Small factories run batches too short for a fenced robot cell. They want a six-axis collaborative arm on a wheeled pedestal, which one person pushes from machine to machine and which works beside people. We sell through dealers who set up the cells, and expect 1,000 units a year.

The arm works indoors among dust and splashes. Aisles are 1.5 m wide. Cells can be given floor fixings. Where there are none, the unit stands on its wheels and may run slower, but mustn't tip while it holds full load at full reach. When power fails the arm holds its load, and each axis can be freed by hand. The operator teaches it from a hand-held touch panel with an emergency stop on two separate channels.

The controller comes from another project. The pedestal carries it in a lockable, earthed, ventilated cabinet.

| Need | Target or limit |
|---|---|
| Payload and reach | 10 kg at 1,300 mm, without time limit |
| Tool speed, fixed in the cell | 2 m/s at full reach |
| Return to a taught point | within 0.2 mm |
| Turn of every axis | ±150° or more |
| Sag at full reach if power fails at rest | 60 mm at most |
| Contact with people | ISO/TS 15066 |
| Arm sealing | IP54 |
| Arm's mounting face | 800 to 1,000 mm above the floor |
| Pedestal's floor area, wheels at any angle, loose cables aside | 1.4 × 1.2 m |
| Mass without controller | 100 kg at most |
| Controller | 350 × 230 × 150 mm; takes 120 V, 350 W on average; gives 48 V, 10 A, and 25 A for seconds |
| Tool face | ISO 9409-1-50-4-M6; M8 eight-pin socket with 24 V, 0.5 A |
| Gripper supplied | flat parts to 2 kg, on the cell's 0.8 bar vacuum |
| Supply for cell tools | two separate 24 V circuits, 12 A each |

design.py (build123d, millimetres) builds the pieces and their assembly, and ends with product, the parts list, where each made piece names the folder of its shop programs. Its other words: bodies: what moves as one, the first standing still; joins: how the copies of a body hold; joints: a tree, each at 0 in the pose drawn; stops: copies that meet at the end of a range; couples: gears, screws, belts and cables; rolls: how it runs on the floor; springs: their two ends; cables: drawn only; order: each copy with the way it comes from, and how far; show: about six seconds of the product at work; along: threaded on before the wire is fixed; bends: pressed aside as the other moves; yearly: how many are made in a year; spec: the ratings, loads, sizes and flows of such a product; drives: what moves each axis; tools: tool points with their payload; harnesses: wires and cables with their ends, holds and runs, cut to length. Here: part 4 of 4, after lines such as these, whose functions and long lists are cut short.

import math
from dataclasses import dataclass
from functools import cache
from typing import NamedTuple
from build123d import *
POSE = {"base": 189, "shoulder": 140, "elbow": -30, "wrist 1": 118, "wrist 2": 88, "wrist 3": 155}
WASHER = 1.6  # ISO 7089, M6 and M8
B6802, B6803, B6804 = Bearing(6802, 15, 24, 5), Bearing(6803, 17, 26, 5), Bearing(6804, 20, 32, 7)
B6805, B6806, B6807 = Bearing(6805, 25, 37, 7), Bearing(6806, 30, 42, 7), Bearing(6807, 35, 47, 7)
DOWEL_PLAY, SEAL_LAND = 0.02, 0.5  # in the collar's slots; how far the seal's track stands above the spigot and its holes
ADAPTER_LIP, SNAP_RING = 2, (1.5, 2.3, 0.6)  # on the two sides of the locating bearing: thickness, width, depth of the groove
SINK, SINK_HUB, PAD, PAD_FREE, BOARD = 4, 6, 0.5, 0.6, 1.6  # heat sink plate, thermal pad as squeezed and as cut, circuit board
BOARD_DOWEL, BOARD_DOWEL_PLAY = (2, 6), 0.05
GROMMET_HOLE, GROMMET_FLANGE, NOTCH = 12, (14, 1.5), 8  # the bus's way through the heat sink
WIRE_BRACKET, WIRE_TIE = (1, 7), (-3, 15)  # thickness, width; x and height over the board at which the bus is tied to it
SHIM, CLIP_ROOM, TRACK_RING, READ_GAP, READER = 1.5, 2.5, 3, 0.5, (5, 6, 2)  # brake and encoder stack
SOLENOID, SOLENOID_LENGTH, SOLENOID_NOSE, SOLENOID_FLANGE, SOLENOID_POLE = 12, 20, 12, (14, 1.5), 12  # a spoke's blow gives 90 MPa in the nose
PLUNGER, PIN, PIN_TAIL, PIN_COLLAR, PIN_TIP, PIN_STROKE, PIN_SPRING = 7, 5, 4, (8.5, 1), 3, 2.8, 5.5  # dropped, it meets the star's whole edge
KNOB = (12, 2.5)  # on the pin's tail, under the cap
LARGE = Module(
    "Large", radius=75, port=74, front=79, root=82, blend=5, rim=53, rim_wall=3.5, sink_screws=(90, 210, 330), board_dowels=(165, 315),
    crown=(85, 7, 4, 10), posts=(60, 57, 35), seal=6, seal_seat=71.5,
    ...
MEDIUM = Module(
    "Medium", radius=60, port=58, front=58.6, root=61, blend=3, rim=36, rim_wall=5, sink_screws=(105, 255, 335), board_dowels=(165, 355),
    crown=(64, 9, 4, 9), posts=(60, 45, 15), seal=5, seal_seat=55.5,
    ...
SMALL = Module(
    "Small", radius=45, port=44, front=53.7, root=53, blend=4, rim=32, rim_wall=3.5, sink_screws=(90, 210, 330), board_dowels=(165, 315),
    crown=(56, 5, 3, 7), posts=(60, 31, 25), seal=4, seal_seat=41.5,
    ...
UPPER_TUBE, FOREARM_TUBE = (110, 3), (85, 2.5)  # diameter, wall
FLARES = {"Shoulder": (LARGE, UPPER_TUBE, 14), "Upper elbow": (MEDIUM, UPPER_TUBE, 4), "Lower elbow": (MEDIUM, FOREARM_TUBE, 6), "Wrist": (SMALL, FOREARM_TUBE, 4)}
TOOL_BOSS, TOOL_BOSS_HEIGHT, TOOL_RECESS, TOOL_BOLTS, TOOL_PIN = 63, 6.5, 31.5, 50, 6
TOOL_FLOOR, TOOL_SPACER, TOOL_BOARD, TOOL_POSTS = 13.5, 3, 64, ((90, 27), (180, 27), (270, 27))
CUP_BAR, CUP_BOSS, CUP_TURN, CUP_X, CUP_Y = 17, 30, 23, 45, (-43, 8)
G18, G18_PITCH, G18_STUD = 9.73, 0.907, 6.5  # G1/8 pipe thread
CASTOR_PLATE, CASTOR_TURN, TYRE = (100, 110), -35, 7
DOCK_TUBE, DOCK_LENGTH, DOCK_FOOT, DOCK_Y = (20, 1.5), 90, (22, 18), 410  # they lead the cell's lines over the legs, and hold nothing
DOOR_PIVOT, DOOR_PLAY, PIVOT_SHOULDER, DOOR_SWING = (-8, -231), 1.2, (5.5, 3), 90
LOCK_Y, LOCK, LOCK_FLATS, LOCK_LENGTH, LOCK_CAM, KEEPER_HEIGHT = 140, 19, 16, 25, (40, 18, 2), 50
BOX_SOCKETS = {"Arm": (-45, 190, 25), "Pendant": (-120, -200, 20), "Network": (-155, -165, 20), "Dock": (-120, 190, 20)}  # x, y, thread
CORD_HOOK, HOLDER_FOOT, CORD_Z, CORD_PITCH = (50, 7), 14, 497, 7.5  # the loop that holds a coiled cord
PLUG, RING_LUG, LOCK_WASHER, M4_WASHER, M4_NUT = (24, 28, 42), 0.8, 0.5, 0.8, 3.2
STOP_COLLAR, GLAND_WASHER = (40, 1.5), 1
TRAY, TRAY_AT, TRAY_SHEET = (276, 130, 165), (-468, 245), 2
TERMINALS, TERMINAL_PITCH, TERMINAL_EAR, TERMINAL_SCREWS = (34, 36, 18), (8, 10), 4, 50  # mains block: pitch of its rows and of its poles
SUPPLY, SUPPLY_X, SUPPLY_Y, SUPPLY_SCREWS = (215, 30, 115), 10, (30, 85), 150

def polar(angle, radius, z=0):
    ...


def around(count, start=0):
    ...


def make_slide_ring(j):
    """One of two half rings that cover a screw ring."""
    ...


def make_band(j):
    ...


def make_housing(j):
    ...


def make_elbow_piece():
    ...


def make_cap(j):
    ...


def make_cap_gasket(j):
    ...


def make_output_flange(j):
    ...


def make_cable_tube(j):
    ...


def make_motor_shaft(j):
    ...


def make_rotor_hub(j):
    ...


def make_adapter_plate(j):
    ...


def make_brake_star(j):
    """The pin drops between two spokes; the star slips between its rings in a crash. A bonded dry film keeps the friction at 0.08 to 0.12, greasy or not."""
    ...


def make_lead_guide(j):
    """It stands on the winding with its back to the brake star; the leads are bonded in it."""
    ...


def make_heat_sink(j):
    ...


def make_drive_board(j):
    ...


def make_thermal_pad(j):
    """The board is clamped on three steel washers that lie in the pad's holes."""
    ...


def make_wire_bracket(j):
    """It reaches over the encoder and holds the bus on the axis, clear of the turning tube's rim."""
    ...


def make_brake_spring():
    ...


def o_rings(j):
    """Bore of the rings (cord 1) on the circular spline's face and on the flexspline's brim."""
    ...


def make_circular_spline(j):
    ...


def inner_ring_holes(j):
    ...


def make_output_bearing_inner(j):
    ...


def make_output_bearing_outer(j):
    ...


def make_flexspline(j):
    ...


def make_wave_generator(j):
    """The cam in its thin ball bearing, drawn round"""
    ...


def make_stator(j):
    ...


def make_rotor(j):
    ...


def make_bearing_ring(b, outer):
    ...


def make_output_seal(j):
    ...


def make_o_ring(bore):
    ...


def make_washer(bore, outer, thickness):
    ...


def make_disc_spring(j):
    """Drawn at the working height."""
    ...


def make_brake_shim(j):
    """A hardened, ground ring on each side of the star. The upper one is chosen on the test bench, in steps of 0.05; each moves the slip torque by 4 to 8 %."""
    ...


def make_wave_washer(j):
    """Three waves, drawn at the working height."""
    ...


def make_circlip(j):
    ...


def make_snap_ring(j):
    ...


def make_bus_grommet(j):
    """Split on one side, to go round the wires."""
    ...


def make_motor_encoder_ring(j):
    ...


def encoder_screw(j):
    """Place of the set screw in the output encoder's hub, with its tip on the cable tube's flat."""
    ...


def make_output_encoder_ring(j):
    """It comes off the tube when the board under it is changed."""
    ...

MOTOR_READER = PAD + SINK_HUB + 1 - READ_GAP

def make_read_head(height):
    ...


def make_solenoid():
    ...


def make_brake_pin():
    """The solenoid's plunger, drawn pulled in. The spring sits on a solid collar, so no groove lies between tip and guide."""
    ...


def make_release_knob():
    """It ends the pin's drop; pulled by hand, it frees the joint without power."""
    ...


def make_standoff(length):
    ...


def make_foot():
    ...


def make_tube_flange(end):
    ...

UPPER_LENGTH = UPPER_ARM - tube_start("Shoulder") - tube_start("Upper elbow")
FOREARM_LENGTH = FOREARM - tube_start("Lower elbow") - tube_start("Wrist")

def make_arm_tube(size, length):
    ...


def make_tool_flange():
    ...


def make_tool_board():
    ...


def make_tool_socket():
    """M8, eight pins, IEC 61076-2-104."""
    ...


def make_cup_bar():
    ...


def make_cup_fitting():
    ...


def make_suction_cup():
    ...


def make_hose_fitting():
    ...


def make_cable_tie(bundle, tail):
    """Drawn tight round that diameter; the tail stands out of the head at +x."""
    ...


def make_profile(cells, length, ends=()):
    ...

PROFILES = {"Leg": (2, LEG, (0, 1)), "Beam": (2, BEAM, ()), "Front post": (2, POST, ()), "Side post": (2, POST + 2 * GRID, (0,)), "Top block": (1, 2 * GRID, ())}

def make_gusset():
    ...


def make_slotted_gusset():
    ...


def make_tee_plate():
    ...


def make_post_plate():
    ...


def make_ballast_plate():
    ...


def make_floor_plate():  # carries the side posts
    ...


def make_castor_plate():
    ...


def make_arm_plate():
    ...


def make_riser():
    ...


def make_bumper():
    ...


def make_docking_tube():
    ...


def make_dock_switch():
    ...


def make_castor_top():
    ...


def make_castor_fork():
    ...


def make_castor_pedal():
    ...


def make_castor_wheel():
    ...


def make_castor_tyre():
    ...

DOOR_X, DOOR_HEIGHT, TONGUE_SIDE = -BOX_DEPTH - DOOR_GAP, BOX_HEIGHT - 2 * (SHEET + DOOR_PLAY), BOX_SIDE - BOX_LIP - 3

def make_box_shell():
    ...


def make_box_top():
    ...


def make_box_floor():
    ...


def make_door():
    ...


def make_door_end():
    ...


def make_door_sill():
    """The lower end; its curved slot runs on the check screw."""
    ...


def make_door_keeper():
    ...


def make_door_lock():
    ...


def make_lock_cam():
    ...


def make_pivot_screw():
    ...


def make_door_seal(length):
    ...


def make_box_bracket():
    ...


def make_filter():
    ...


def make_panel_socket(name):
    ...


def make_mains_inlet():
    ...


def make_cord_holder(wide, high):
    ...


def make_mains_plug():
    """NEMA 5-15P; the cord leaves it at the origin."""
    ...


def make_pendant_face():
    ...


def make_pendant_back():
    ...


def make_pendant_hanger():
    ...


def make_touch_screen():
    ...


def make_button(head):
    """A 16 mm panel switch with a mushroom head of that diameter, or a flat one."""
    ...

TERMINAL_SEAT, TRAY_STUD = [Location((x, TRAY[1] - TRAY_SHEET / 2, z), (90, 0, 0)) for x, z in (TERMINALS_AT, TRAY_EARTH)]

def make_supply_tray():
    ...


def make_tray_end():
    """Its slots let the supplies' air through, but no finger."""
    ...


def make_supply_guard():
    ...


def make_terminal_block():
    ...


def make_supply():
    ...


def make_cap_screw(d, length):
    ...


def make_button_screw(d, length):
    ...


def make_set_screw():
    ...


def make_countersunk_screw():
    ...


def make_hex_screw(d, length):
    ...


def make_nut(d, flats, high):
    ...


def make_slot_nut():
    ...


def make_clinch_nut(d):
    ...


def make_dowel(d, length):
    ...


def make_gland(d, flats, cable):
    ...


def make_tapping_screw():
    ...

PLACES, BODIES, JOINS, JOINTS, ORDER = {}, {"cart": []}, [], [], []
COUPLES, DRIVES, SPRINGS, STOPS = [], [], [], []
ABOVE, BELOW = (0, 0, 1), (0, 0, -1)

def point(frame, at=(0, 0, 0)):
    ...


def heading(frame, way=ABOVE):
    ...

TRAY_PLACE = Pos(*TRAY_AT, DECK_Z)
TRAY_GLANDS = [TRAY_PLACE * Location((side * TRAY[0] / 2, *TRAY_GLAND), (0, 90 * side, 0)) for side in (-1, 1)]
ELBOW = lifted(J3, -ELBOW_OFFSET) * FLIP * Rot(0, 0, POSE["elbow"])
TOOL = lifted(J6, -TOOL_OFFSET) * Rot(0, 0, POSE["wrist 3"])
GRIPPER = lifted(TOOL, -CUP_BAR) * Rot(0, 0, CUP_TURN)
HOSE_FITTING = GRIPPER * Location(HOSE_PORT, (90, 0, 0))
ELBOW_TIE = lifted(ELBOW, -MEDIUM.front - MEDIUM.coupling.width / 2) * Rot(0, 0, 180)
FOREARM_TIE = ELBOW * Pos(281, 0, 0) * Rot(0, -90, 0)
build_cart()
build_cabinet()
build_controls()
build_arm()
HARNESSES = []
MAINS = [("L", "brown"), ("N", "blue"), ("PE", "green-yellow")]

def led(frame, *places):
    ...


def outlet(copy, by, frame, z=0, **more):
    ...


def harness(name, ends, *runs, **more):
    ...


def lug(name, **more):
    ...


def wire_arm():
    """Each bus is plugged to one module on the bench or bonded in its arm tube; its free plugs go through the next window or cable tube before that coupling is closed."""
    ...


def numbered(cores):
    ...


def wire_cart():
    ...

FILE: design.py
def wire_supplies():
    """Their cord ends on a terminal block, which feeds the two supplies and earths the tray. Each output has its own pair of cores; no terminal takes two wires."""
    terminals = {f"supply {k}": (f"Auxiliary supply-{k}", TRAY_PLACE * Location((SUPPLY_X - SUPPLY[0] / 2, y - 4, TRAY_SHEET + SUPPLY[2] / 2), (0, -90, 0))) for k, y in enumerate(SUPPLY_Y, 1)}

    def supply(end, shift):
        copy, at = terminals[end]
        return outlet(copy, "screw", at * Pos(shift, 0), pitch=9.5)

    def block(row, pole=0):
        return outlet("Terminal block-1", "spring", TRAY_PLACE * TERMINAL_SEAT * Pos((1.5 - row) * TERMINAL_PITCH[0], pole * TERMINAL_PITCH[1], TERMINALS[2]) * Rot(0, 0, 90), pitch=TERMINAL_PITCH[1])

    def entry(k, ends, free, out):
        gland = TRAY_GLANDS[k]
        ends |= {"in": {"by": "strip", "at": point(gland, (0, 0, -12)), "along": heading(gland, BELOW)}, "free": {"by": "open", "at": free, "out": out}}
        return {"ends": ends, "holds": {"gland": {"by": f"Tray gland-{k + 1}", "at": point(gland, (0, 0, 10)), "along": heading(gland)}}, "after": "Auxiliary supply-2"}

    HARNESSES.append({
        "name": "auxiliary cord", **entry(0, {"block": block(0, -0.5), "earth": block(0, 1)}, [-712, 265, 495], [-0.2, 0, -1]),
        "runs": [["free", 165, "gland", 22, "in"], {"via": ["in", 100, "block"], "cover": "sleeve"}, ["in", 125, "earth"]],
        "cables": [{"kind": "3x2.5 grey flex cable", "d": 8.5, "from": "free", "to": "in", "cores": numbered((net, colour, 13.6 * (net != "PE")) for net, colour in MAINS)}],
        "wires": [[net, f"in.{pin}", "earth.1" if net == "PE" else f"block.{pin}", f"2.5 mm2 flex {colour}", 13.6 * (net != "PE")] for pin, (net, colour) in enumerate(MAINS, 1)]})
    for row, (end, length) in enumerate(zip(terminals, (150, 135)), 1):
        harness(f"{end} mains", {"block": block(row), end: supply(end, -33)}, {"via": ["block", length, end], "cover": "sleeve"}, after="Auxiliary supply-2",
                wires=[[net, f"block.{pin}", f"{end}.{pin}", f"1.5 mm2 flex {colour}", 6.8 * (net != "PE")] for pin, (net, colour) in enumerate(MAINS, 1)])
    harness("tray earth", {"block": block(3, 1), "stud": lug("tray")}, ["block", 115, "stud"], after="Auxiliary supply-2", wires=[["PE", "block.1", "stud.1", "2.5 mm2 flex green-yellow"]])
    rails = [(f"{net}{k}", colour, f"{end}.{pin}") for k, end in enumerate(terminals, 1) for pin, (net, colour) in enumerate((("RETURN", "orange"), ("AUX", "red")), 1)]
    HARNESSES.append({
        "name": "auxiliary lead", **entry(1, {end: supply(end, 19) for end in terminals}, LEAD_START, [-1, 0, 0]),
        "runs": [["free", 25, "gland", 22, "in"], *[["in", 315, *led(TRAY_PLACE, (0, y + 10, 135), (-105, y + 10, 122)), end] for end, y in zip(terminals, (45, 75))]],
        "cables": [{"kind": "4x2.5 black flex cable", "d": 9, "from": "free", "to": "in", "cores": numbered((net, colour, 14) for net, colour, _ in rails)}],
        "wires": [[net, f"in.{k}", pin, f"2.5 mm2 flex {colour}", 14] for k, (net, colour, pin) in enumerate(rails, 1)]})


LEAD_START = point(TRAY_GLANDS[1], (0, 0, 35))
wire_arm()
wire_cart()
wire_supplies()


def cable_tie(at, along, radius, *tail, body="cart"):
    """A nylon tie round slack cable, with its uncut tail."""
    plane = Plane(at, z_dir=along)
    start = plane.x_dir.get_signed_angle(Vector(tail[0]) - Vector(at), plane.z_dir)
    loop = [[body, point(plane.location, polar(a, radius)), heading(plane.location, polar(a + 90, 1))] for a in around(4, start)]
    return {"d": 4, "finish": "white plastic", "through": loop + [[body, list(p), list(Vector(p) - Vector(before))] for before, p in zip((at, *tail), tail)]}

# The gripper's vacuum hose has its slack for the wrist in the loop before the forearm's tie, and goes on by the elbow's tie to the shoulder's, so the elbow doesn't pull it.
# It and the auxiliary supply's lead are parked on the arm with their far ends open. For work they go to the cell's vacuum valve and load,
# and then limit the turns of base and wrist. They are only drawn
LOOSE_LINES = [
    {"d": 8, "finish": "#0c4da2 plastic", "through": [
        ["tool", point(HOSE_FITTING, (0, 0, 18)), heading(HOSE_FITTING)], ["second wrist link", [-180, -318, 825], [0, 0.6, 0.8]],
        ["first wrist link", [-219, -275, 944], [-0.1, 0.1, 1]], ["forearm", [-205, -285, 1047], [0.4, -0.1, 1]], ["forearm", [-171, -300, 1105], [1, -0.2, 0.8]],
        ["forearm", point(FOREARM_TIE, polar(150, FOREARM_TUBE[0] / 2 + 6)), heading(FOREARM_TIE)], ["forearm", point(ELBOW, (160, 48, -14)), heading(ELBOW, (-1, 0.1, -0.1))],
        ["forearm", point(ELBOW, (80, 62, -26)), heading(ELBOW, (-1, 0.1, -0.3))], ["forearm", point(ELBOW_TIE, polar(250, MEDIUM.port + 7)), [-1, 0, 0.2]],
        ["upper arm", [-130, -262, 1448], [-1, 0.1, -0.5]], ["upper arm", [-202, -298, 1348], [-0.1, 0, -1]],
        ["upper arm", [-188, -222, 1173], [0.1, 0.5, -0.8]], ["upper arm", [-180, -165, 1066], [-0.4, 0.3, -1]], ["upper arm", [-262, -140, 975], [-0.1, 0, -1]], ["upper arm", [-220, -160, 949], [1, 0, 0.3]]]},
    {"d": 9, "finish": "black rubber", "through": [
        ["cart", LEAD_START, [1, 0, 0]], ["cart", [-255, 262, 340], [0, -0.4, -1]], ["cart", [-320, 234, 285], [-1, 0, -0.2]], ["cart", [-411, 235, 292], [-1, 0, 0.6]],
        ["cart", [-450, 236, 440], [0, 0, 1]], ["cart", [-405, 200, 680], [0.3, -0.5, 0.8]],
        ["shoulder link", [-278, -80, 938], [0.3, -0.7, 0.7]], ["upper arm", [-175, -168, 1076], [1, 0, 0.5]], ["shoulder link", [-46, -78, 1126], [0.7, 0.7, 0.15]],
        ["shoulder link", [70, 0, 1132], [1, 0.5, -0.1]], ["shoulder link", [175, 10, 1080], [0, -1, -0.4]], ["shoulder link", [2, -100, 1058], [-1, -0.2, 0]], ["upper arm", [-115, -135, 1068], [-1, -0.3, 0]]]},
    {"d": 17, "finish": "black plastic", "through": [["upper arm", [-115, -135, 1068], [-1, -0.3, 0]], ["upper arm", [-160, -148, 1068], [-1, -0.3, 0]]]},  # the lead's coupler
    cable_tie((-178, -166, 1071), (1, 0, 0.8), 15, (-200, -182, 1092), body="upper arm"),
    cable_tie((-450, 236, 440), ABOVE, 7, (-652, 232, 756)),
    cable_tie((-262, -282, 556), (1, 0, -0.3), 26, (-288, -301, 512)),
    cable_tie((-150, -100, 660), (0.6, -0.8, 0), 18, (-132, -125, 950)),
    cable_tie((68, -140, 478), (0.8, 0, -0.6), 25, (120, -150, 485)),
    cable_tie((-405, 0, 285), (1, -0.3, 0), 24, (-470, -10, 315), (-601, -186, 310))]


def copies(name, piece):
    return [place * piece for place in PLACES[name]]


if __name__ == "__main__":
    assembly = Compound(children=[
        *copies("Leg", make_profile(*PROFILES["Leg"])),  # Leg
        *copies("Beam", make_profile(*PROFILES["Beam"])),  # Beam
        *copies("Gusset", make_gusset()),  # Gusset
        *copies("Slot nut", make_slot_nut()),  # Slot nut
        *copies("Button screw M8x16", make_button_screw(8, 16)),  # Button screw M8x16
        *copies("Slotted gusset", make_slotted_gusset()),  # Slotted gusset
        *copies("Floor plate", make_floor_plate()),  # Floor plate
        *copies("Ballast plate", make_ballast_plate()),  # Ballast plate
        *copies("Button screw M8x20", make_button_screw(8, 20)),  # Button screw M8x20
        *copies("Front post", make_profile(*PROFILES["Front post"])),  # Front post
        *copies("Tee plate", make_tee_plate()),  # Tee plate
        *copies("Top block", make_profile(*PROFILES["Top block"])),  # Top block
        *copies("Post plate", make_post_plate()),  # Post plate
        *copies("Side post", make_profile(*PROFILES["Side post"])),  # Side post
        *copies("Button screw M8x25", make_button_screw(8, 25)),  # Button screw M8x25
        *copies("Arm plate", make_arm_plate()),  # Arm plate
        *copies("Bumper", make_bumper()),  # Bumper
        *copies("Washer M8", make_washer(8.4, 16, WASHER)),  # Washer M8
        *copies("Docking spacer", make_washer(8.4, *DOCK_FOOT)),  # Docking spacer
        *copies("Docking tube", make_docking_tube()),  # Docking tube
        *copies("Button screw M8x30", make_button_screw(8, 30)),  # Button screw M8x30
        *copies("Castor plate", make_castor_plate()),  # Castor plate
        *copies("Countersunk screw M8x20", make_countersunk_screw()),  # Countersunk screw M8x20
        *copies("Castor top", make_castor_top()),  # Castor top
        *copies("Castor fork", make_castor_fork()),  # Castor fork
        *copies("Castor pedal", make_castor_pedal()),  # Castor pedal
        *copies("Castor wheel", make_castor_wheel()),  # Castor wheel
        *copies("Castor tyre", make_castor_tyre()),  # Castor tyre
        *copies("Nut M8", make_nut(8, 13, 6.8)),  # Nut M8
        *copies("Riser", make_riser()),  # Riser
        *copies("Dowel 8x20", make_dowel(8, 20)),  # Dowel 8x20
        *copies("Box shell", make_box_shell()),  # Box shell
        *copies("Box floor", make_box_floor()),  # Box floor
        *copies("Box top", make_box_top()),  # Box top
        *copies("Button screw M4x12", make_button_screw(4, 12)),  # Button screw M4x12
        *copies("Lock washer", make_washer(4.3, 8, LOCK_WASHER)),  # Lock washer
        *copies("Nut M4", make_nut(4, 7, M4_NUT)),  # Nut M4
        *copies("Filter", make_filter()),  # Filter
        *copies("Arm socket", make_panel_socket("Arm")),  # Arm socket
        *copies("Pendant socket", make_panel_socket("Pendant")),  # Pendant socket
        *copies("Network socket", make_panel_socket("Network")),  # Network socket
        *copies("Dock socket", make_panel_socket("Dock")),  # Dock socket
        *copies("Dock switch", make_dock_switch()),  # Dock switch
        *copies("Socket nut", make_nut(20, 24, 3)),  # Socket nut
        *copies("Arm socket nut", make_nut(25, 30, 3.5)),  # Arm socket nut
        *copies("Mains inlet", make_mains_inlet()),  # Mains inlet
        *copies("Door seal", make_door_seal(DOOR_HEIGHT)),  # Door seal
        *copies("Sill seal", make_door_seal(2 * TONGUE_SIDE)),  # Sill seal
        *copies("Door keeper", make_door_keeper()),  # Door keeper
        *copies("Clinch nut M6", make_clinch_nut(6)),  # Clinch nut M6
        *copies("Cap screw M6x30", make_cap_screw(6, 30)),  # Cap screw M6x30
        *copies("Box bracket", make_box_bracket()),  # Box bracket
        *copies("Door", make_door()),  # Door
        *copies("Door end", make_door_end()),  # Door end
        *copies("Door sill", make_door_sill()),  # Door sill
        *copies("Door lock", make_door_lock()),  # Door lock
        *copies("Lock nut", make_nut(LOCK, 22, 3)),  # Lock nut
        *copies("Lock cam", make_lock_cam()),  # Lock cam
        *copies("Pivot washer", make_washer(5.7, 10, DOOR_PLAY)),  # Pivot washer
        *copies("Pivot screw", make_pivot_screw()),  # Pivot screw
        *copies("Button screw M4x8", make_button_screw(4, 8)),  # Button screw M4x8
        *copies("Clinch nut M4", make_clinch_nut(4)),  # Clinch nut M4
        *copies("Button screw M4x6", make_button_screw(4, 6)),  # Button screw M4x6
        *copies("Cord holder", make_cord_holder(*CORD_HOOK[::-1])),  # Cord holder
        *copies("Button screw M8x12", make_button_screw(8, 12)),  # Button screw M8x12
        *copies("Coil holder", make_cord_holder(*CORD_HOOK)),  # Coil holder
        *copies("Mains plug", make_mains_plug()),  # Mains plug
        *copies("Pendant face", make_pendant_face()),  # Pendant face
        *copies("Touch screen", make_touch_screen()),  # Touch screen
        *copies("Emergency stop", make_button(36)),  # Emergency stop
        *copies("Button nut", make_nut(16, 19, 3)),  # Button nut
        *copies("Power button", make_button(0)),  # Power button
        *copies("Pendant back", make_pendant_back()),  # Pendant back
        *copies("Pendant hanger", make_pendant_hanger()),  # Pendant hanger
        *copies("Washer M4", make_washer(4.3, 9, M4_WASHER)),  # Washer M4
        *copies("Gland washer", make_washer(20, 25, GLAND_WASHER)),  # Gland washer
        *copies("Pendant gland", make_gland(20, 24, 11)),  # Pendant gland
        *copies("Gland nut", make_nut(20, 24, 3)),  # Gland nut
        *copies("Guiding button", make_button(0)),  # Guiding button
        *copies("Stop collar", make_washer(16.2, *STOP_COLLAR)),  # Stop collar
        *copies("Tapping screw", make_tapping_screw()),  # Tapping screw
        *copies("Supply tray", make_supply_tray()),  # Supply tray
        *copies("Tray end", make_tray_end()),  # Tray end
        *copies("Terminal block", make_terminal_block()),  # Terminal block
        *copies("Tray gland", make_gland(20, 24, 9)),  # Tray gland
        *copies("Auxiliary supply", make_supply()),  # Auxiliary supply
        *copies("Supply guard", make_supply_guard()),  # Supply guard
        *copies("Foot", make_foot()),  # Foot
        *copies("Cap screw M8x70", make_cap_screw(8, 70)),  # Cap screw M8x70
        *copies("Cable gland", make_gland(16, 19, 10)),  # Cable gland
        *copies("Large housing", make_housing(LARGE)),  # Large housing
        *copies("Large stator", make_stator(LARGE)),  # Large stator
        *copies("Large motor shaft", make_motor_shaft(LARGE)),  # Large motor shaft
        *copies("Bearing 6807 inner", make_bearing_ring(B6807, outer=False)),  # Bearing 6807 inner
        *copies("Bearing 6807 outer", make_bearing_ring(B6807, outer=True)),  # Bearing 6807 outer
        *copies("Large adapter plate", make_adapter_plate(LARGE)),  # Large adapter plate
        *copies("Large snap ring", make_snap_ring(LARGE)),  # Large snap ring
        *copies("Large rotor hub", make_rotor_hub(LARGE)),  # Large rotor hub
        *copies("Large rotor", make_rotor(LARGE)),  # Large rotor
        *copies("Large brim O ring", make_o_ring(o_rings(LARGE)[1])),  # Large brim O ring
        *copies("Large flexspline", make_flexspline(LARGE)),  # Large flexspline
        *copies("Large output bearing outer", make_output_bearing_outer(LARGE)),  # Large output bearing outer
        *copies("Large output bearing inner", make_output_bearing_inner(LARGE)),  # Large output bearing inner
        *copies("Large circular spline", make_circular_spline(LARGE)),  # Large circular spline
        *copies("Large wave generator", make_wave_generator(LARGE)),  # Large wave generator
        *copies("Cap screw M5x40", make_cap_screw(5, 40)),  # Cap screw M5x40
        *copies("Bearing 6806 inner", make_bearing_ring(B6806, outer=False)),  # Bearing 6806 inner
        *copies("Bearing 6806 outer", make_bearing_ring(B6806, outer=True)),  # Bearing 6806 outer
        *copies("Large spline O ring", make_o_ring(o_rings(LARGE)[0])),  # Large spline O ring
        *copies("Large output flange", make_output_flange(LARGE)),  # Large output flange
        *copies("Large cable tube", make_cable_tube(LARGE)),  # Large cable tube
        *copies("Large wave washer", make_wave_washer(LARGE)),  # Large wave washer
        *copies("Cap screw M5x35", make_cap_screw(5, 35)),  # Cap screw M5x35
        *copies("Large output seal", make_output_seal(LARGE)),  # Large output seal
        *copies("Dowel 5x12", make_dowel(*LARGE.coupling.dowel[:2])),  # Dowel 5x12
        *copies("Large lead guide", make_lead_guide(LARGE)),  # Large lead guide
        *copies("Large disc spring", make_disc_spring(LARGE)),  # Large disc spring
        *copies("Large brake star", make_brake_star(LARGE)),  # Large brake star
        *copies("Large brake shim", make_brake_shim(LARGE)),  # Large brake shim
        *copies("Large circlip", make_circlip(LARGE)),  # Large circlip
        *copies("Large motor encoder ring", make_motor_encoder_ring(LARGE)),  # Large motor encoder ring
        *copies("Large heat sink", make_heat_sink(LARGE)),  # Large heat sink
        *copies("Cap screw M3x10", make_cap_screw(3, 10)),  # Cap screw M3x10
        *copies("Bearing 6803 inner", make_bearing_ring(B6803, outer=False)),  # Bearing 6803 inner
        *copies("Bearing 6803 outer", make_bearing_ring(B6803, outer=True)),  # Bearing 6803 outer
        *copies("Brake solenoid", make_solenoid()),  # Brake solenoid
        *copies("Brake pin", make_brake_pin()),  # Brake pin
        *copies("Brake spring", make_brake_spring()),  # Brake spring
        *copies("Release knob", make_release_knob()),  # Release knob
        *copies("Dowel 2x6", make_dowel(*BOARD_DOWEL)),  # Dowel 2x6
        *copies("Washer M3", make_washer(3.2, 7, PAD)),  # Washer M3
        *copies("Standoff washer", make_washer(3.2, 6, WIRE_BRACKET[0])),  # Standoff washer
        *copies("Large thermal pad", make_thermal_pad(LARGE)),  # Large thermal pad
        *copies("Large drive board", make_drive_board(LARGE)),  # Large drive board
        *copies("Output read head", make_read_head(READER[2])),  # Output read head
        *copies("Motor read head", make_read_head(MOTOR_READER)),  # Motor read head
        *copies("Large output encoder ring", make_output_encoder_ring(LARGE)),  # Large output encoder ring
        *copies("Large wire bracket", make_wire_bracket(LARGE)),  # Large wire bracket
        *copies("Large bus grommet", make_bus_grommet(LARGE)),  # Large bus grommet
        *copies("Set screw M3x4", make_set_screw()),  # Set screw M3x4
        *copies("Standoff M3x35", make_standoff(35)),  # Standoff M3x35
        *copies("Hex screw M6x14", make_hex_screw(6, 14)),  # Hex screw M6x14
        *copies("Large slide ring", make_slide_ring(LARGE)),  # Large slide ring
        *copies("Large band", make_band(LARGE)),  # Large band
        *copies("Upper tube", make_arm_tube(UPPER_TUBE, UPPER_LENGTH)),  # Upper tube
        *copies("Shoulder tube flange", make_tube_flange("Shoulder")),  # Shoulder tube flange
        *copies("Upper elbow tube flange", make_tube_flange("Upper elbow")),  # Upper elbow tube flange
        *copies("Medium housing", make_housing(MEDIUM)),  # Medium housing
        *copies("Medium stator", make_stator(MEDIUM)),  # Medium stator
        *copies("Medium motor shaft", make_motor_shaft(MEDIUM)),  # Medium motor shaft
        *copies("Medium adapter plate", make_adapter_plate(MEDIUM)),  # Medium adapter plate
        *copies("Medium snap ring", make_snap_ring(MEDIUM)),  # Medium snap ring
        *copies("Medium rotor hub", make_rotor_hub(MEDIUM)),  # Medium rotor hub
        *copies("Medium rotor", make_rotor(MEDIUM)),  # Medium rotor
        *copies("Medium brim O ring", make_o_ring(o_rings(MEDIUM)[1])),  # Medium brim O ring
        *copies("Medium flexspline", make_flexspline(MEDIUM)),  # Medium flexspline
        *copies("Medium output bearing outer", make_output_bearing_outer(MEDIUM)),  # Medium output bearing outer
        *copies("Medium output bearing inner", make_output_bearing_inner(MEDIUM)),  # Medium output bearing inner
        *copies("Medium circular spline", make_circular_spline(MEDIUM)),  # Medium circular spline
        *copies("Medium wave generator", make_wave_generator(MEDIUM)),  # Medium wave generator
        *copies("Cap screw M4x35", make_cap_screw(4, 35)),  # Cap screw M4x35
        *copies("Bearing 6805 inner", make_bearing_ring(B6805, outer=False)),  # Bearing 6805 inner
        *copies("Bearing 6805 outer", make_bearing_ring(B6805, outer=True)),  # Bearing 6805 outer
        *copies("Medium spline O ring", make_o_ring(o_rings(MEDIUM)[0])),  # Medium spline O ring
        *copies("Medium output flange", make_output_flange(MEDIUM)),  # Medium output flange
        *copies("Medium cable tube", make_cable_tube(MEDIUM)),  # Medium cable tube
        *copies("Medium wave washer", make_wave_washer(MEDIUM)),  # Medium wave washer
        *copies("Cap screw M4x25", make_cap_screw(4, 25)),  # Cap screw M4x25
        *copies("Medium output seal", make_output_seal(MEDIUM)),  # Medium output seal
        *copies("Dowel 5x10", make_dowel(*MEDIUM.coupling.dowel[:2])),  # Dowel 5x10
        *copies("Dowel 5x50", make_dowel(5, 50)),  # Dowel 5x50
        *copies("Medium lead guide", make_lead_guide(MEDIUM)),  # Medium lead guide
        *copies("Medium disc spring", make_disc_spring(MEDIUM)),  # Medium disc spring
        *copies("Medium brake star", make_brake_star(MEDIUM)),  # Medium brake star
        *copies("Medium brake shim", make_brake_shim(MEDIUM)),  # Medium brake shim
        *copies("Medium circlip", make_circlip(MEDIUM)),  # Medium circlip
        *copies("Medium motor encoder ring", make_motor_encoder_ring(MEDIUM)),  # Medium motor encoder ring
        *copies("Medium heat sink", make_heat_sink(MEDIUM)),  # Medium heat sink
        *copies("Medium thermal pad", make_thermal_pad(MEDIUM)),  # Medium thermal pad
        *copies("Medium drive board", make_drive_board(MEDIUM)),  # Medium drive board
        *copies("Medium output encoder ring", make_output_encoder_ring(MEDIUM)),  # Medium output encoder ring
        *copies("Medium wire bracket", make_wire_bracket(MEDIUM)),  # Medium wire bracket
        *copies("Medium bus grommet", make_bus_grommet(MEDIUM)),  # Medium bus grommet
        *copies("Standoff M3x15", make_standoff(15)),  # Standoff M3x15
        *copies("Hex screw M4x10", make_hex_screw(4, 10)),  # Hex screw M4x10
        *copies("Medium slide ring", make_slide_ring(MEDIUM)),  # Medium slide ring
        *copies("Medium band", make_band(MEDIUM)),  # Medium band
        *copies("Elbow piece", make_elbow_piece()),  # Elbow piece
        *copies("Forearm tube", make_arm_tube(FOREARM_TUBE, FOREARM_LENGTH)),  # Forearm tube
        *copies("Lower elbow tube flange", make_tube_flange("Lower elbow")),  # Lower elbow tube flange
        *copies("Wrist tube flange", make_tube_flange("Wrist")),  # Wrist tube flange
        *copies("Small housing", make_housing(SMALL)),  # Small housing
        *copies("Small stator", make_stator(SMALL)),  # Small stator
        *copies("Small motor shaft", make_motor_shaft(SMALL)),  # Small motor shaft
        *copies("Small adapter plate", make_adapter_plate(SMALL)),  # Small adapter plate
        *copies("Small snap ring", make_snap_ring(SMALL)),  # Small snap ring
        *copies("Small rotor hub", make_rotor_hub(SMALL)),  # Small rotor hub
        *copies("Small rotor", make_rotor(SMALL)),  # Small rotor
        *copies("Small brim O ring", make_o_ring(o_rings(SMALL)[1])),  # Small brim O ring
        *copies("Small flexspline", make_flexspline(SMALL)),  # Small flexspline
        *copies("Small output bearing outer", make_output_bearing_outer(SMALL)),  # Small output bearing outer
        *copies("Small output bearing inner", make_output_bearing_inner(SMALL)),  # Small output bearing inner
        *copies("Small circular spline", make_circular_spline(SMALL)),  # Small circular spline
        *copies("Small wave generator", make_wave_generator(SMALL)),  # Small wave generator
        *copies("Cap screw M3x30", make_cap_screw(3, 30)),  # Cap screw M3x30
        *copies("Bearing 6804 inner", make_bearing_ring(B6804, outer=False)),  # Bearing 6804 inner
        *copies("Bearing 6804 outer", make_bearing_ring(B6804, outer=True)),  # Bearing 6804 outer
        *copies("Small spline O ring", make_o_ring(o_rings(SMALL)[0])),  # Small spline O ring
        *copies("Small output flange", make_output_flange(SMALL)),  # Small output flange
        *copies("Small cable tube", make_cable_tube(SMALL)),  # Small cable tube
        *copies("Small wave washer", make_wave_washer(SMALL)),  # Small wave washer
        *copies("Cap screw M3x20", make_cap_screw(3, 20)),  # Cap screw M3x20
        *copies("Small output seal", make_output_seal(SMALL)),  # Small output seal
        *copies("Dowel 4x8", make_dowel(*SMALL.coupling.dowel[:2])),  # Dowel 4x8
        *copies("Small lead guide", make_lead_guide(SMALL)),  # Small lead guide
        *copies("Small disc spring", make_disc_spring(SMALL)),  # Small disc spring
        *copies("Small brake star", make_brake_star(SMALL)),  # Small brake star
        *copies("Small brake shim", make_brake_shim(SMALL)),  # Small brake shim
        *copies("Small circlip", make_circlip(SMALL)),  # Small circlip
        *copies("Small motor encoder ring", make_motor_encoder_ring(SMALL)),  # Small motor encoder ring
        *copies("Small heat sink", make_heat_sink(SMALL)),  # Small heat sink
        *copies("Bearing 6802 inner", make_bearing_ring(B6802, outer=False)),  # Bearing 6802 inner
        *copies("Bearing 6802 outer", make_bearing_ring(B6802, outer=True)),  # Bearing 6802 outer
        *copies("Small thermal pad", make_thermal_pad(SMALL)),  # Small thermal pad
        *copies("Small drive board", make_drive_board(SMALL)),  # Small drive board
        *copies("Small output encoder ring", make_output_encoder_ring(SMALL)),  # Small output encoder ring
        *copies("Small wire bracket", make_wire_bracket(SMALL)),  # Small wire bracket
        *copies("Small bus grommet", make_bus_grommet(SMALL)),  # Small bus grommet
        *copies("Standoff M3x25", make_standoff(25)),  # Standoff M3x25
        *copies("Hex screw M3x8", make_hex_screw(3, 8)),  # Hex screw M3x8
        *copies("Small slide ring", make_slide_ring(SMALL)),  # Small slide ring
        *copies("Small band", make_band(SMALL)),  # Small band
        *copies("Tool flange", make_tool_flange()),  # Tool flange
        *copies("Dowel 6x14", make_dowel(6, 14)),  # Dowel 6x14
        *copies("Tool socket", make_tool_socket()),  # Tool socket
        *copies("Board spacer", make_washer(3.2, 6, TOOL_SPACER)),  # Board spacer
        *copies("Tool board", make_tool_board()),  # Tool board
        *copies("Large cap gasket", make_cap_gasket(LARGE)),  # Large cap gasket
        *copies("Large cap", make_cap(LARGE)),  # Large cap
        *copies("Button screw M3x8", make_button_screw(3, 8)),  # Button screw M3x8
        *copies("Medium cap gasket", make_cap_gasket(MEDIUM)),  # Medium cap gasket
        *copies("Medium cap", make_cap(MEDIUM)),  # Medium cap
        *copies("Small cap gasket", make_cap_gasket(SMALL)),  # Small cap gasket
        *copies("Small cap", make_cap(SMALL)),  # Small cap
        *copies("Cup bar", make_cup_bar()),  # Cup bar
        *copies("Washer M6", make_washer(6.4, 12, WASHER)),  # Washer M6
        *copies("Cap screw M6x25", make_cap_screw(6, 25)),  # Cap screw M6x25
        *copies("Hose fitting", make_hose_fitting()),  # Hose fitting
        *copies("Cup fitting", make_cup_fitting()),  # Cup fitting
        *copies("Suction cup", make_suction_cup()),  # Suction cup
        *copies("Shoulder tie", make_cable_tie(2 * LARGE.port + 0.5, 292)),  # Shoulder tie
        *copies("Elbow tie", make_cable_tie(2 * MEDIUM.port + 0.5, 2)),  # Elbow tie
        *copies("Forearm tie", make_cable_tie(FOREARM_TUBE[0], 2)),  # Forearm tie
    ])

GREY, PALE_BLUE, BRIGHT, BLACK = "#9a9693 paint", "#b5d8ee plastic", "aluminium", "black rubber"
PROFILE_BLUE, PLATE_BLUE, CABINET_GREY = "#1c3550 anodised", "#25304f paint", "#85878a paint"
ALLOY, CASTING, EXTRUSION, PLATE_ALLOY = "aluminium 6061-T6", "aluminium A356", "aluminium 6063-T6", "aluminium 5052-H32"
PIECES = {}


def made(material, finish, *names, **more):
    for name in names:
        PIECES[name] = {"folder": name.lower().replace(" ", "_"), "material": material, "finish": finish, **more}


def bought(sold_as, material, finish, grams, **more):
    """The pieces of a unit, each with its mass."""
    for name, mass in grams.items():
        PIECES[name] = {"bought": sold_as, "material": material, "finish": finish, "grams": mass, **more}


def thread(d, pitch, start, end, male=False, at=(0, 0)):
    return {"male": male, "d": d, "pitch": pitch, "from": [*at, start], "to": [*at, end]}


for name in PLACES:
    for kind, standard in {"Cap screw": "ISO4762", "Button screw": "ISO7380", "Hex screw": "ISO4017", "Countersunk screw": "ISO10642", "Set screw": "ISO4026", "Nut": "ISO4032", "Washer": "ISO7089", "Dowel": "ISO2338", "Clinch nut": "CLINCH"}.items():
        if name.startswith(kind):
            PIECES[name] = {"bought": name.replace(kind, standard)}
PIECES["Tapping screw"] = {"bought": "TAPPING 2.9x9.5"}
PIECES["Cable gland"] = {"bought": "GLAND M16", "finish": "black plastic"}
for b, inner, outer in ((B6802, 2.5, 4.5), (B6803, 3, 5), (B6804, 6, 12), (B6805, 8, 14), (B6806, 9, 17), (B6807, 10, 19)):  # their seals close the gears' grease rooms at the shafts
    bought(f"ball bearing {b.code}-2RS, {b.bore} x {b.outer} x {b.width}", "steel", "steel", {f"Bearing {b.code} inner": inner, f"Bearing {b.code} outer": outer})

for j, gear_grams, motor_grams, winding in ((LARGE, (190, 1000, 850, 430, 470), (920, 367), "18 A, 2100 rpm"), (MEDIUM, (90, 480, 370, 180, 190), (390, 157), "12 A, 3100 rpm"),
                                            (SMALL, (45, 215, 150, 62, 48), (182, 64), "5 A, 3100 rpm")):
    size, g, m, shaft = j.name, j.gear, j.motor, j.shaft.front.bore
    made(CASTING, GREY, f"{size} housing")
    made("PP", PALE_BLUE, f"{size} cap")
    made("acetal (POM)", "#8d8c8c plastic", f"{size} slide ring")
    made("rubber NBR", BLACK, f"{size} band")
    made("foam", BLACK, f"{size} cap gasket")
    made(ALLOY, BRIGHT, *[f"{size} {part}" for part in ("output flange", "cable tube", "rotor hub", "adapter plate", "heat sink")])
    made("alloy steel 42CrMo4", "steel", f"{size} motor shaft")
    made("spring steel", "blackened steel", f"{size} brake star")
    made("PA6-GF30", "black plastic", f"{size} lead guide")
    made("silicone", "#d9a0a8 plastic", f"{size} thermal pad")
    made("FR4", "green plastic", f"{size} drive board")
    made("stainless steel 304", "steel", f"{size} wire bracket")
    parts = [f"{size} {part}" for part in ("flexspline", "output bearing outer", "output bearing inner", "circular spline", "wave generator")]
    bought(f"strain wave reducer, high-torque hat type with crossed roller bearing, size {g.size}, ratio 100", "steel", "steel", dict(zip(parts, gear_grams)))
    PIECES[parts[2]]["threads"] = [thread(h.thread, h.pitch, h.at[2], h.at[2] + h.thread_depth, at=h.at[:2]) for h in inner_ring_holes(j)]
    bought(f"frameless servo motor {m.outer} x {m.stack}, 48 V, {m.torque} N m continuous, {winding}", "steel", "copper", {f"{size} stator": motor_grams[0], f"{size} rotor": motor_grams[1]})
    PIECES[f"{size} rotor"]["finish"] = "steel"
    bought(f"shaft seal {2 * (j.coupling.spigot + SEAL_LAND):g} x {2 * j.seal_seat:g} x {j.seal}, NBR", "rubber NBR", BLACK, {f"{size} output seal": j.seal ** 2 / 2})
    for name, bore in zip(("spline", "brim"), o_rings(j)):
        PIECES[f"{size} {name} O ring"] = {"bought": f"ORING {bore}x1"}
    bought(f"shim ring, hardened and ground, {shaft} x {shaft + 10} x {SHIM}", "steel", "steel", {f"{size} brake shim": shaft / 4.6})
    bought(f"disc spring for slip clutches, {j.disc.outer} x {j.disc.bore} x {j.disc.thickness}, free height {j.disc.free}", "spring steel", "blackened steel",
           {f"{size} disc spring": round(0.00617 * (j.disc.outer ** 2 - j.disc.bore ** 2) * j.disc.thickness, 1)})
    bought(f"wave washer, three waves, for bearing seat {j.shaft.front.outer}", "spring steel", "blackened steel", {f"{size} wave washer": shaft / 30}, flexible=True)
    bought(f"circlip DIN 471, {shaft} x {j.shaft.clip}", "spring steel", "blackened steel", {f"{size} circlip": shaft / 12}, flexible=True)
    bought(f"snap ring for bores, SB {j.shaft.middle.outer} x {SNAP_RING[0]}", "spring steel", "blackened steel", {f"{size} snap ring": round(j.shaft.middle.outer / 13, 1)}, flexible=True)
    bought(f"split grommet for hole {GROMMET_HOLE}, panel {SINK}, bore {j.notch[2]}", "silicone", BLACK, {f"{size} bus grommet": 0.9})
    bought(f"magnetic encoder ring, {shaft - 1} x {2 * j.track + 5}", "steel", "blackened steel", {f"{size} motor encoder ring": 1.3 * j.track})
    bought(f"absolute magnetic encoder ring on a set-screw hub, {j.shaft.tube.bore} x {2 * j.track + 5}", "steel", "blackened steel", {f"{size} output encoder ring": 1.2 * j.track},
           threads=[{**thread(3, 0.5, 0, 0), "from": point(encoder_screw(j)), "to": point(encoder_screw(j), (0, 0, -4))}])

made(CASTING, GREY, "Elbow piece", "Foot")
made(EXTRUSION, "#c9cbce anodised", "Upper tube", "Forearm tube")
made(ALLOY, BRIGHT, *[f"{end} tube flange" for end in FLARES], "Tool flange", "Riser", "Box bracket", "Arm plate")
made("spring steel", "steel", "Brake spring")
for length in (15, 25, 35):
    bought(f"hexagon standoff M3 x {length}, male and female", "brass", "chrome", {f"Standoff M3x{length}": length / 4.5}, threads=[thread(3, 0.5, 0, -6, True), thread(3, 0.5, length, length - 8)])
made("FR4", "green plastic", "Tool board")
made(ALLOY, "white paint", "Cup bar")
bought("pull solenoid 12 x 20 with hardened locking pin and release knob, 48 V, 96 ohm: 24 W for 0.2 s, 2 W holding", "steel", "zinc steel", {"Brake solenoid": 13, "Brake pin": 9, "Release knob": 2})
PIECES["Brake solenoid"]["threads"] = [thread(SOLENOID_NOSE, 1, 0, -SINK, True)]
PIECES["Brake pin"]["threads"] = [thread(3, 0.5, SOLENOID_LENGTH + PIN_STROKE, SOLENOID_LENGTH + PIN_STROKE + KNOB[1], True)]
PIECES["Release knob"]["threads"] = [thread(3, 0.5, 0, KNOB[1])]
bought("supporting ring DIN 988, S 3 x 6 x 1", "steel", "steel", {"Standoff washer": 0.16})
bought("magnetic encoder read head, 3.3 V", "PA6", "black plastic", {"Output read head": 0.2})
bought("magnetic encoder read head on a riser, 3.3 V", "PA6", "black plastic", {"Motor read head": 0.5})
bought("spacer sleeve 3.2 x 6 x 3, nylon", "PA6", "white plastic", {"Board spacer": 0.1})
bought("panel socket M8, 8 pins, 30 V 1.5 A", "brass", "chrome", {"Tool socket": 5}, threads=[thread(8, 0.5, 0, -7, True)])
bought("vacuum bellows cup 30, 4.5 folds, with fitting G1/8", "aluminium", "white plastic", {"Cup fitting": 4}, threads=[thread(G18, G18_PITCH, 0, G18_STUD, True)])
bought("vacuum bellows cup 30, 4.5 folds, with fitting G1/8", "silicone", "#1650c8 plastic", {"Suction cup": 8})
bought("push-in fitting G1/8 for hose 8", "brass", "chrome", {"Hose fitting": 14}, threads=[thread(G18, G18_PITCH, 0, -G18_STUD, True)])
for name, length in (("Shoulder tie", 800), ("Elbow tie", 450), ("Forearm tie", 370)):
    bought(f"white nylon cable tie, {length} long", "PA6", "white plastic", {name: length / 70}, flexible=True)

made(EXTRUSION, PROFILE_BLUE, *PROFILES)
made(PLATE_ALLOY, PLATE_BLUE, "Gusset", "Slotted gusset", "Tee plate", "Post plate", "Floor plate", "Castor plate")
made("PP", "#46484b plastic", "Bumper")
made("mild steel S235", "black paint", "Docking tube", "Ballast plate")
bought("coded safety switch, RFID, two outputs, 24 V 1 W, M12, on a foot for slotted profile", "PA6", "black plastic", {"Dock switch": 45})
bought("spacer sleeve 8.4 x 22 x 18, aluminium", "aluminium", "black paint", {"Docking spacer": 16})
bought("slot nut M8 for slot 10, steel, with a sprung ball and ridges that cut the anodising", "steel", "zinc steel", {"Slot nut": 19}, threads=[thread(8, 1.25, 3, -7.5)])
bought("swivel castor with brake, polyurethane tyre 125 x 32 on a nylon wheel, plate 100 x 85, 200 kg", "steel", "zinc steel",
       {"Castor top": 304, "Castor fork": 480, "Castor pedal": 70, "Castor wheel": 205, "Castor tyre": 95})
PIECES["Castor wheel"].update(material="PA6", finish="#d5dde4 plastic")
PIECES["Castor tyre"].update(material="TPU", finish="#6d6a70 plastic")

made("steel DC01", CABINET_GREY, "Box shell", "Box top", "Box floor", "Door", "Door end", "Door sill", "Door keeper")
made("PC-ABS", PALE_BLUE, "Pendant face", "Pendant back")
made(PLATE_ALLOY, BRIGHT, "Supply tray", "Tray end")
made(PLATE_ALLOY, CABINET_GREY, "Pendant hanger")
made("PC", "clear", "Supply guard")
bought("sealing strip 12 x 12, EPDM foam, self-adhesive", "foam", BLACK, {"Door seal": 6})
bought("sealing strip 12 x 12, EPDM foam, self-adhesive, 435 long", "foam", BLACK, {"Sill seal": 9})
bought("cam lock with key, quarter turn, M19 x 25, ramped cam 40", "zinc", "chrome", {"Door lock": 30, "Lock cam": 33, "Lock nut": 3})
PIECES["Door lock"]["threads"], PIECES["Lock nut"]["threads"] = [thread(LOCK, 1, 0, -LOCK_LENGTH, True)], [thread(LOCK, 1, 0, 3)]
bought("shoulder screw DIN 923, M4 x 3", "steel", "zinc steel", {"Pivot screw": 2}, threads=[thread(4, 0.7, -PIVOT_SHOULDER[1], -PIVOT_SHOULDER[1] - 6, True)])
bought("thrust washer 5.7 x 10 x 1.2, nylon", "PA6", "black plastic", {"Pivot washer": 0.07})
bought("fan filter with guard, 120 mm", "ABS", "#3c3d40 plastic", {"Filter": 45})
for (name, (*_, d)), insert in zip(BOX_SOCKETS.items(), ("M23, 5 pins and earth, 28 A", "M17, 12 pins, 12 V 3 A", "M12, 8 pins, Ethernet", "M12, 4 pins, 24 V 4 A")):
    bought(f"circular panel socket {insert}, for hole {d}", "zinc", "chrome", {f"{name} socket": round(0.075 * d ** 2)}, threads=[thread(d, 1, 0, -14, True)])
bought("panel nut M25 x 1", "brass", "chrome", {"Arm socket nut": 8}, threads=[thread(25, 1, 0, 3.5)])
bought("panel nut M20 x 1", "brass", "chrome", {"Socket nut": 5}, threads=[thread(20, 1, 0, 3)])
bought("mains inlet IEC 60320 C14, snap-in, 250 V, with fuse T 8 A", "PA6", "black plastic", {"Mains inlet": 15})
bought("serrated lock washer DIN 6798 A 4.3", "spring steel", "zinc steel", {"Lock washer": 0.14})
bought("cord holder for slotted profile, nylon", "PA6", "white plastic", {"Cord holder": 4, "Coil holder": 4})
bought("moulded mains plug NEMA 5-15P", "PVC", "black plastic", {"Mains plug": 30})

bought("touch screen 12.1 inch with its controller, 12 V 8 W", "glass", "#3b3f63 plastic", {"Touch screen": 750})
bought("emergency stop button, 16 mm, head 36, two break contacts", "PA6", "#e0381e plastic", {"Emergency stop": 25}, threads=[thread(16, 1, 0, -10, True)])
bought("push button, 16 mm, flat", "steel", "chrome", {"Power button": 12}, threads=[thread(16, 1, 0, -10, True)])
bought("panel nut M16 x 1", "brass", "chrome", {"Button nut": 3}, threads=[thread(16, 1, 0, 3)])
bought("push button, 16 mm, flat, hold to run", "PA6", "black plastic", {"Guiding button": 6}, threads=[thread(16, 1, 0, -10, True)])
bought("yellow collar for a stop button, 16 x 40", "PA6", "#f0b81e plastic", {"Stop collar": 1.8})
for name, cable in (("Pendant gland", "8 to 13"), ("Tray gland", "6 to 12")):
    bought(f"cable gland M20 x 1.5, clamps {cable}", "PA6", "black plastic", {name: 11}, threads=[thread(20, 1.5, 0, -8, True)])
bought("chassis terminal block, L, N and PE with four push-in contacts each, 4 mm2, 500 V 32 A", "PA6", "#8d8c8c plastic", {"Terminal block": 26})
bought("lock nut M20 x 1.5", "brass", "chrome", {"Gland nut": 5}, threads=[thread(20, 1.5, 0, 3)])
bought("sealing washer for gland M20", "rubber EPDM", BLACK, {"Gland washer": 0.2})
bought("enclosed power supply 215 x 115 x 30, 24 V 350 W, fused, with terminal cover", "aluminium", BRIGHT, {"Auxiliary supply": 760}, threads=[thread(4, 0.7, 0, 6, at=(side * SUPPLY_SCREWS / 2, 0)) for side in (-1, 1)])

product = {
    "name": "Collaborative arm, 10 kg, on a wheeled pedestal",
    "yearly": 1000,
    "pieces": PIECES,
    "bodies": BODIES,
    "joins": JOINS,
    "joints": JOINTS,
    "stops": STOPS,
    "couples": COUPLES,
    "springs": SPRINGS,
    "bends": [["Door seal-1", "Door-1"]],  # the door's edge by the pivots presses the foam 2 further as it swings
    "drives": DRIVES,
    "tools": [{"on": "Tool flange-1", "at": point(TOOL), "payload_kg": 10}],
    "rolls": {"along": list(polar(CASTOR_TURN, 1)), "wheels": [[f"wheel {k}", f"Castor tyre-{k}"] for k in (1, 2, 3, 4)]},
    "order": ORDER,
    # Supply: mains of 120 V comes through the inlet's 8 A fuse to the controller alone (4.4 A). That gives 48 V, 10 A (25 A for seconds) and the brakes' 48 V, 1 A to the arm,
    # 12 V, 1 A to the pendant and 24 V to the dock switch; it is left out with its switch and braking resistor, so inlet and sockets have only their earth behind them
    # Earth goes from the inlet to the cabinet's floor, and from there to the door and through the arm's cable to the foot.
    # The two auxiliary 24 V supplies (13.6 A at 120 V) have their own cord to a switched 20 A circuit of the cell; it ends on a terminal block, whose earth goes to both and to the tray's stud.
    # 48 V, the brakes' feed and the RS-485 pair run from board to board through the hollow shafts; the elbow's board fuses the wrist's thinner wires with 5 A, and the tool board has 1 A.
    # Each joint's board makes 12 V and 3.3 V, drives its motor (J3) and brake solenoid (J4), and reads its temperature. The tool board gives 24 V, 0.6 A and the tool's signals.
    # Two processors, each with its own regulator and encoder, read the three phase currents and compare place, speed and torque; either can stop the bridge and drop the pin.
    # When power fails, the bridge's lower transistors short the motor's windings until the pin has caught, fed by the charge in the board's 48 V capacitors.
    # The pendant's stop button opens two loops to the controller's safety relay. The drives ramp down; then the relay opens the 48 V and the brakes' feed (stop category 1).
    # The motors can't feed that line, so the pins drop whatever the joints' processors do.
    "harnesses": HARNESSES,
    "cables": LOOSE_LINES,
    "show": [
        {"move": dict(zip(POSE, angles)), "seconds": seconds}
        for *angles, seconds in ((0, -10, 25, -23, 2, 90, 1), (45, 15, 45, 22, 30, -90, 1.6), (90, -15, 55, 2, 2, -270, 1.6), (0, 0, 0, 0, 0, 0, 2.4))],
    # Full reach and speed need the legs bolted to the cell's four floor brackets: all axes at their worst together lift one with 0.8 kN, and its two M8 hold 3 kN by friction.
    # Until both outputs of the dock switch are on, the tool stays within 800 of the column, base, shoulder and elbow under 30 degrees a second and the wrists under 90, gained or lost in 1 s.
    # With 10 kg and the castors trailing inward that gives at most 224 N m of the 347 that tip the cart, and brake pins that drop give 7.4 J of the 22 or more that overturn it.
    "spec": {
        "grams": 28900 + 61200,
        "volts": 120,
        "watts": 350,
        "mates": [["Tool flange-1", f"PCD {TOOL_BOLTS}"]],
        "loads": [{"on": "Tool flange-1", "newtons": 100, "way": BELOW, "at": point(TOOL)}],
        "flows": [{"of": "air", "bar": 0.8, "in": point(GRIPPER, (CUP_X, y, -9)), "out": point(HOSE_FITTING, (0, 0, 16)), "bore": 3} for y in CUP_Y],  # 0.8 bar of vacuum
    },
}
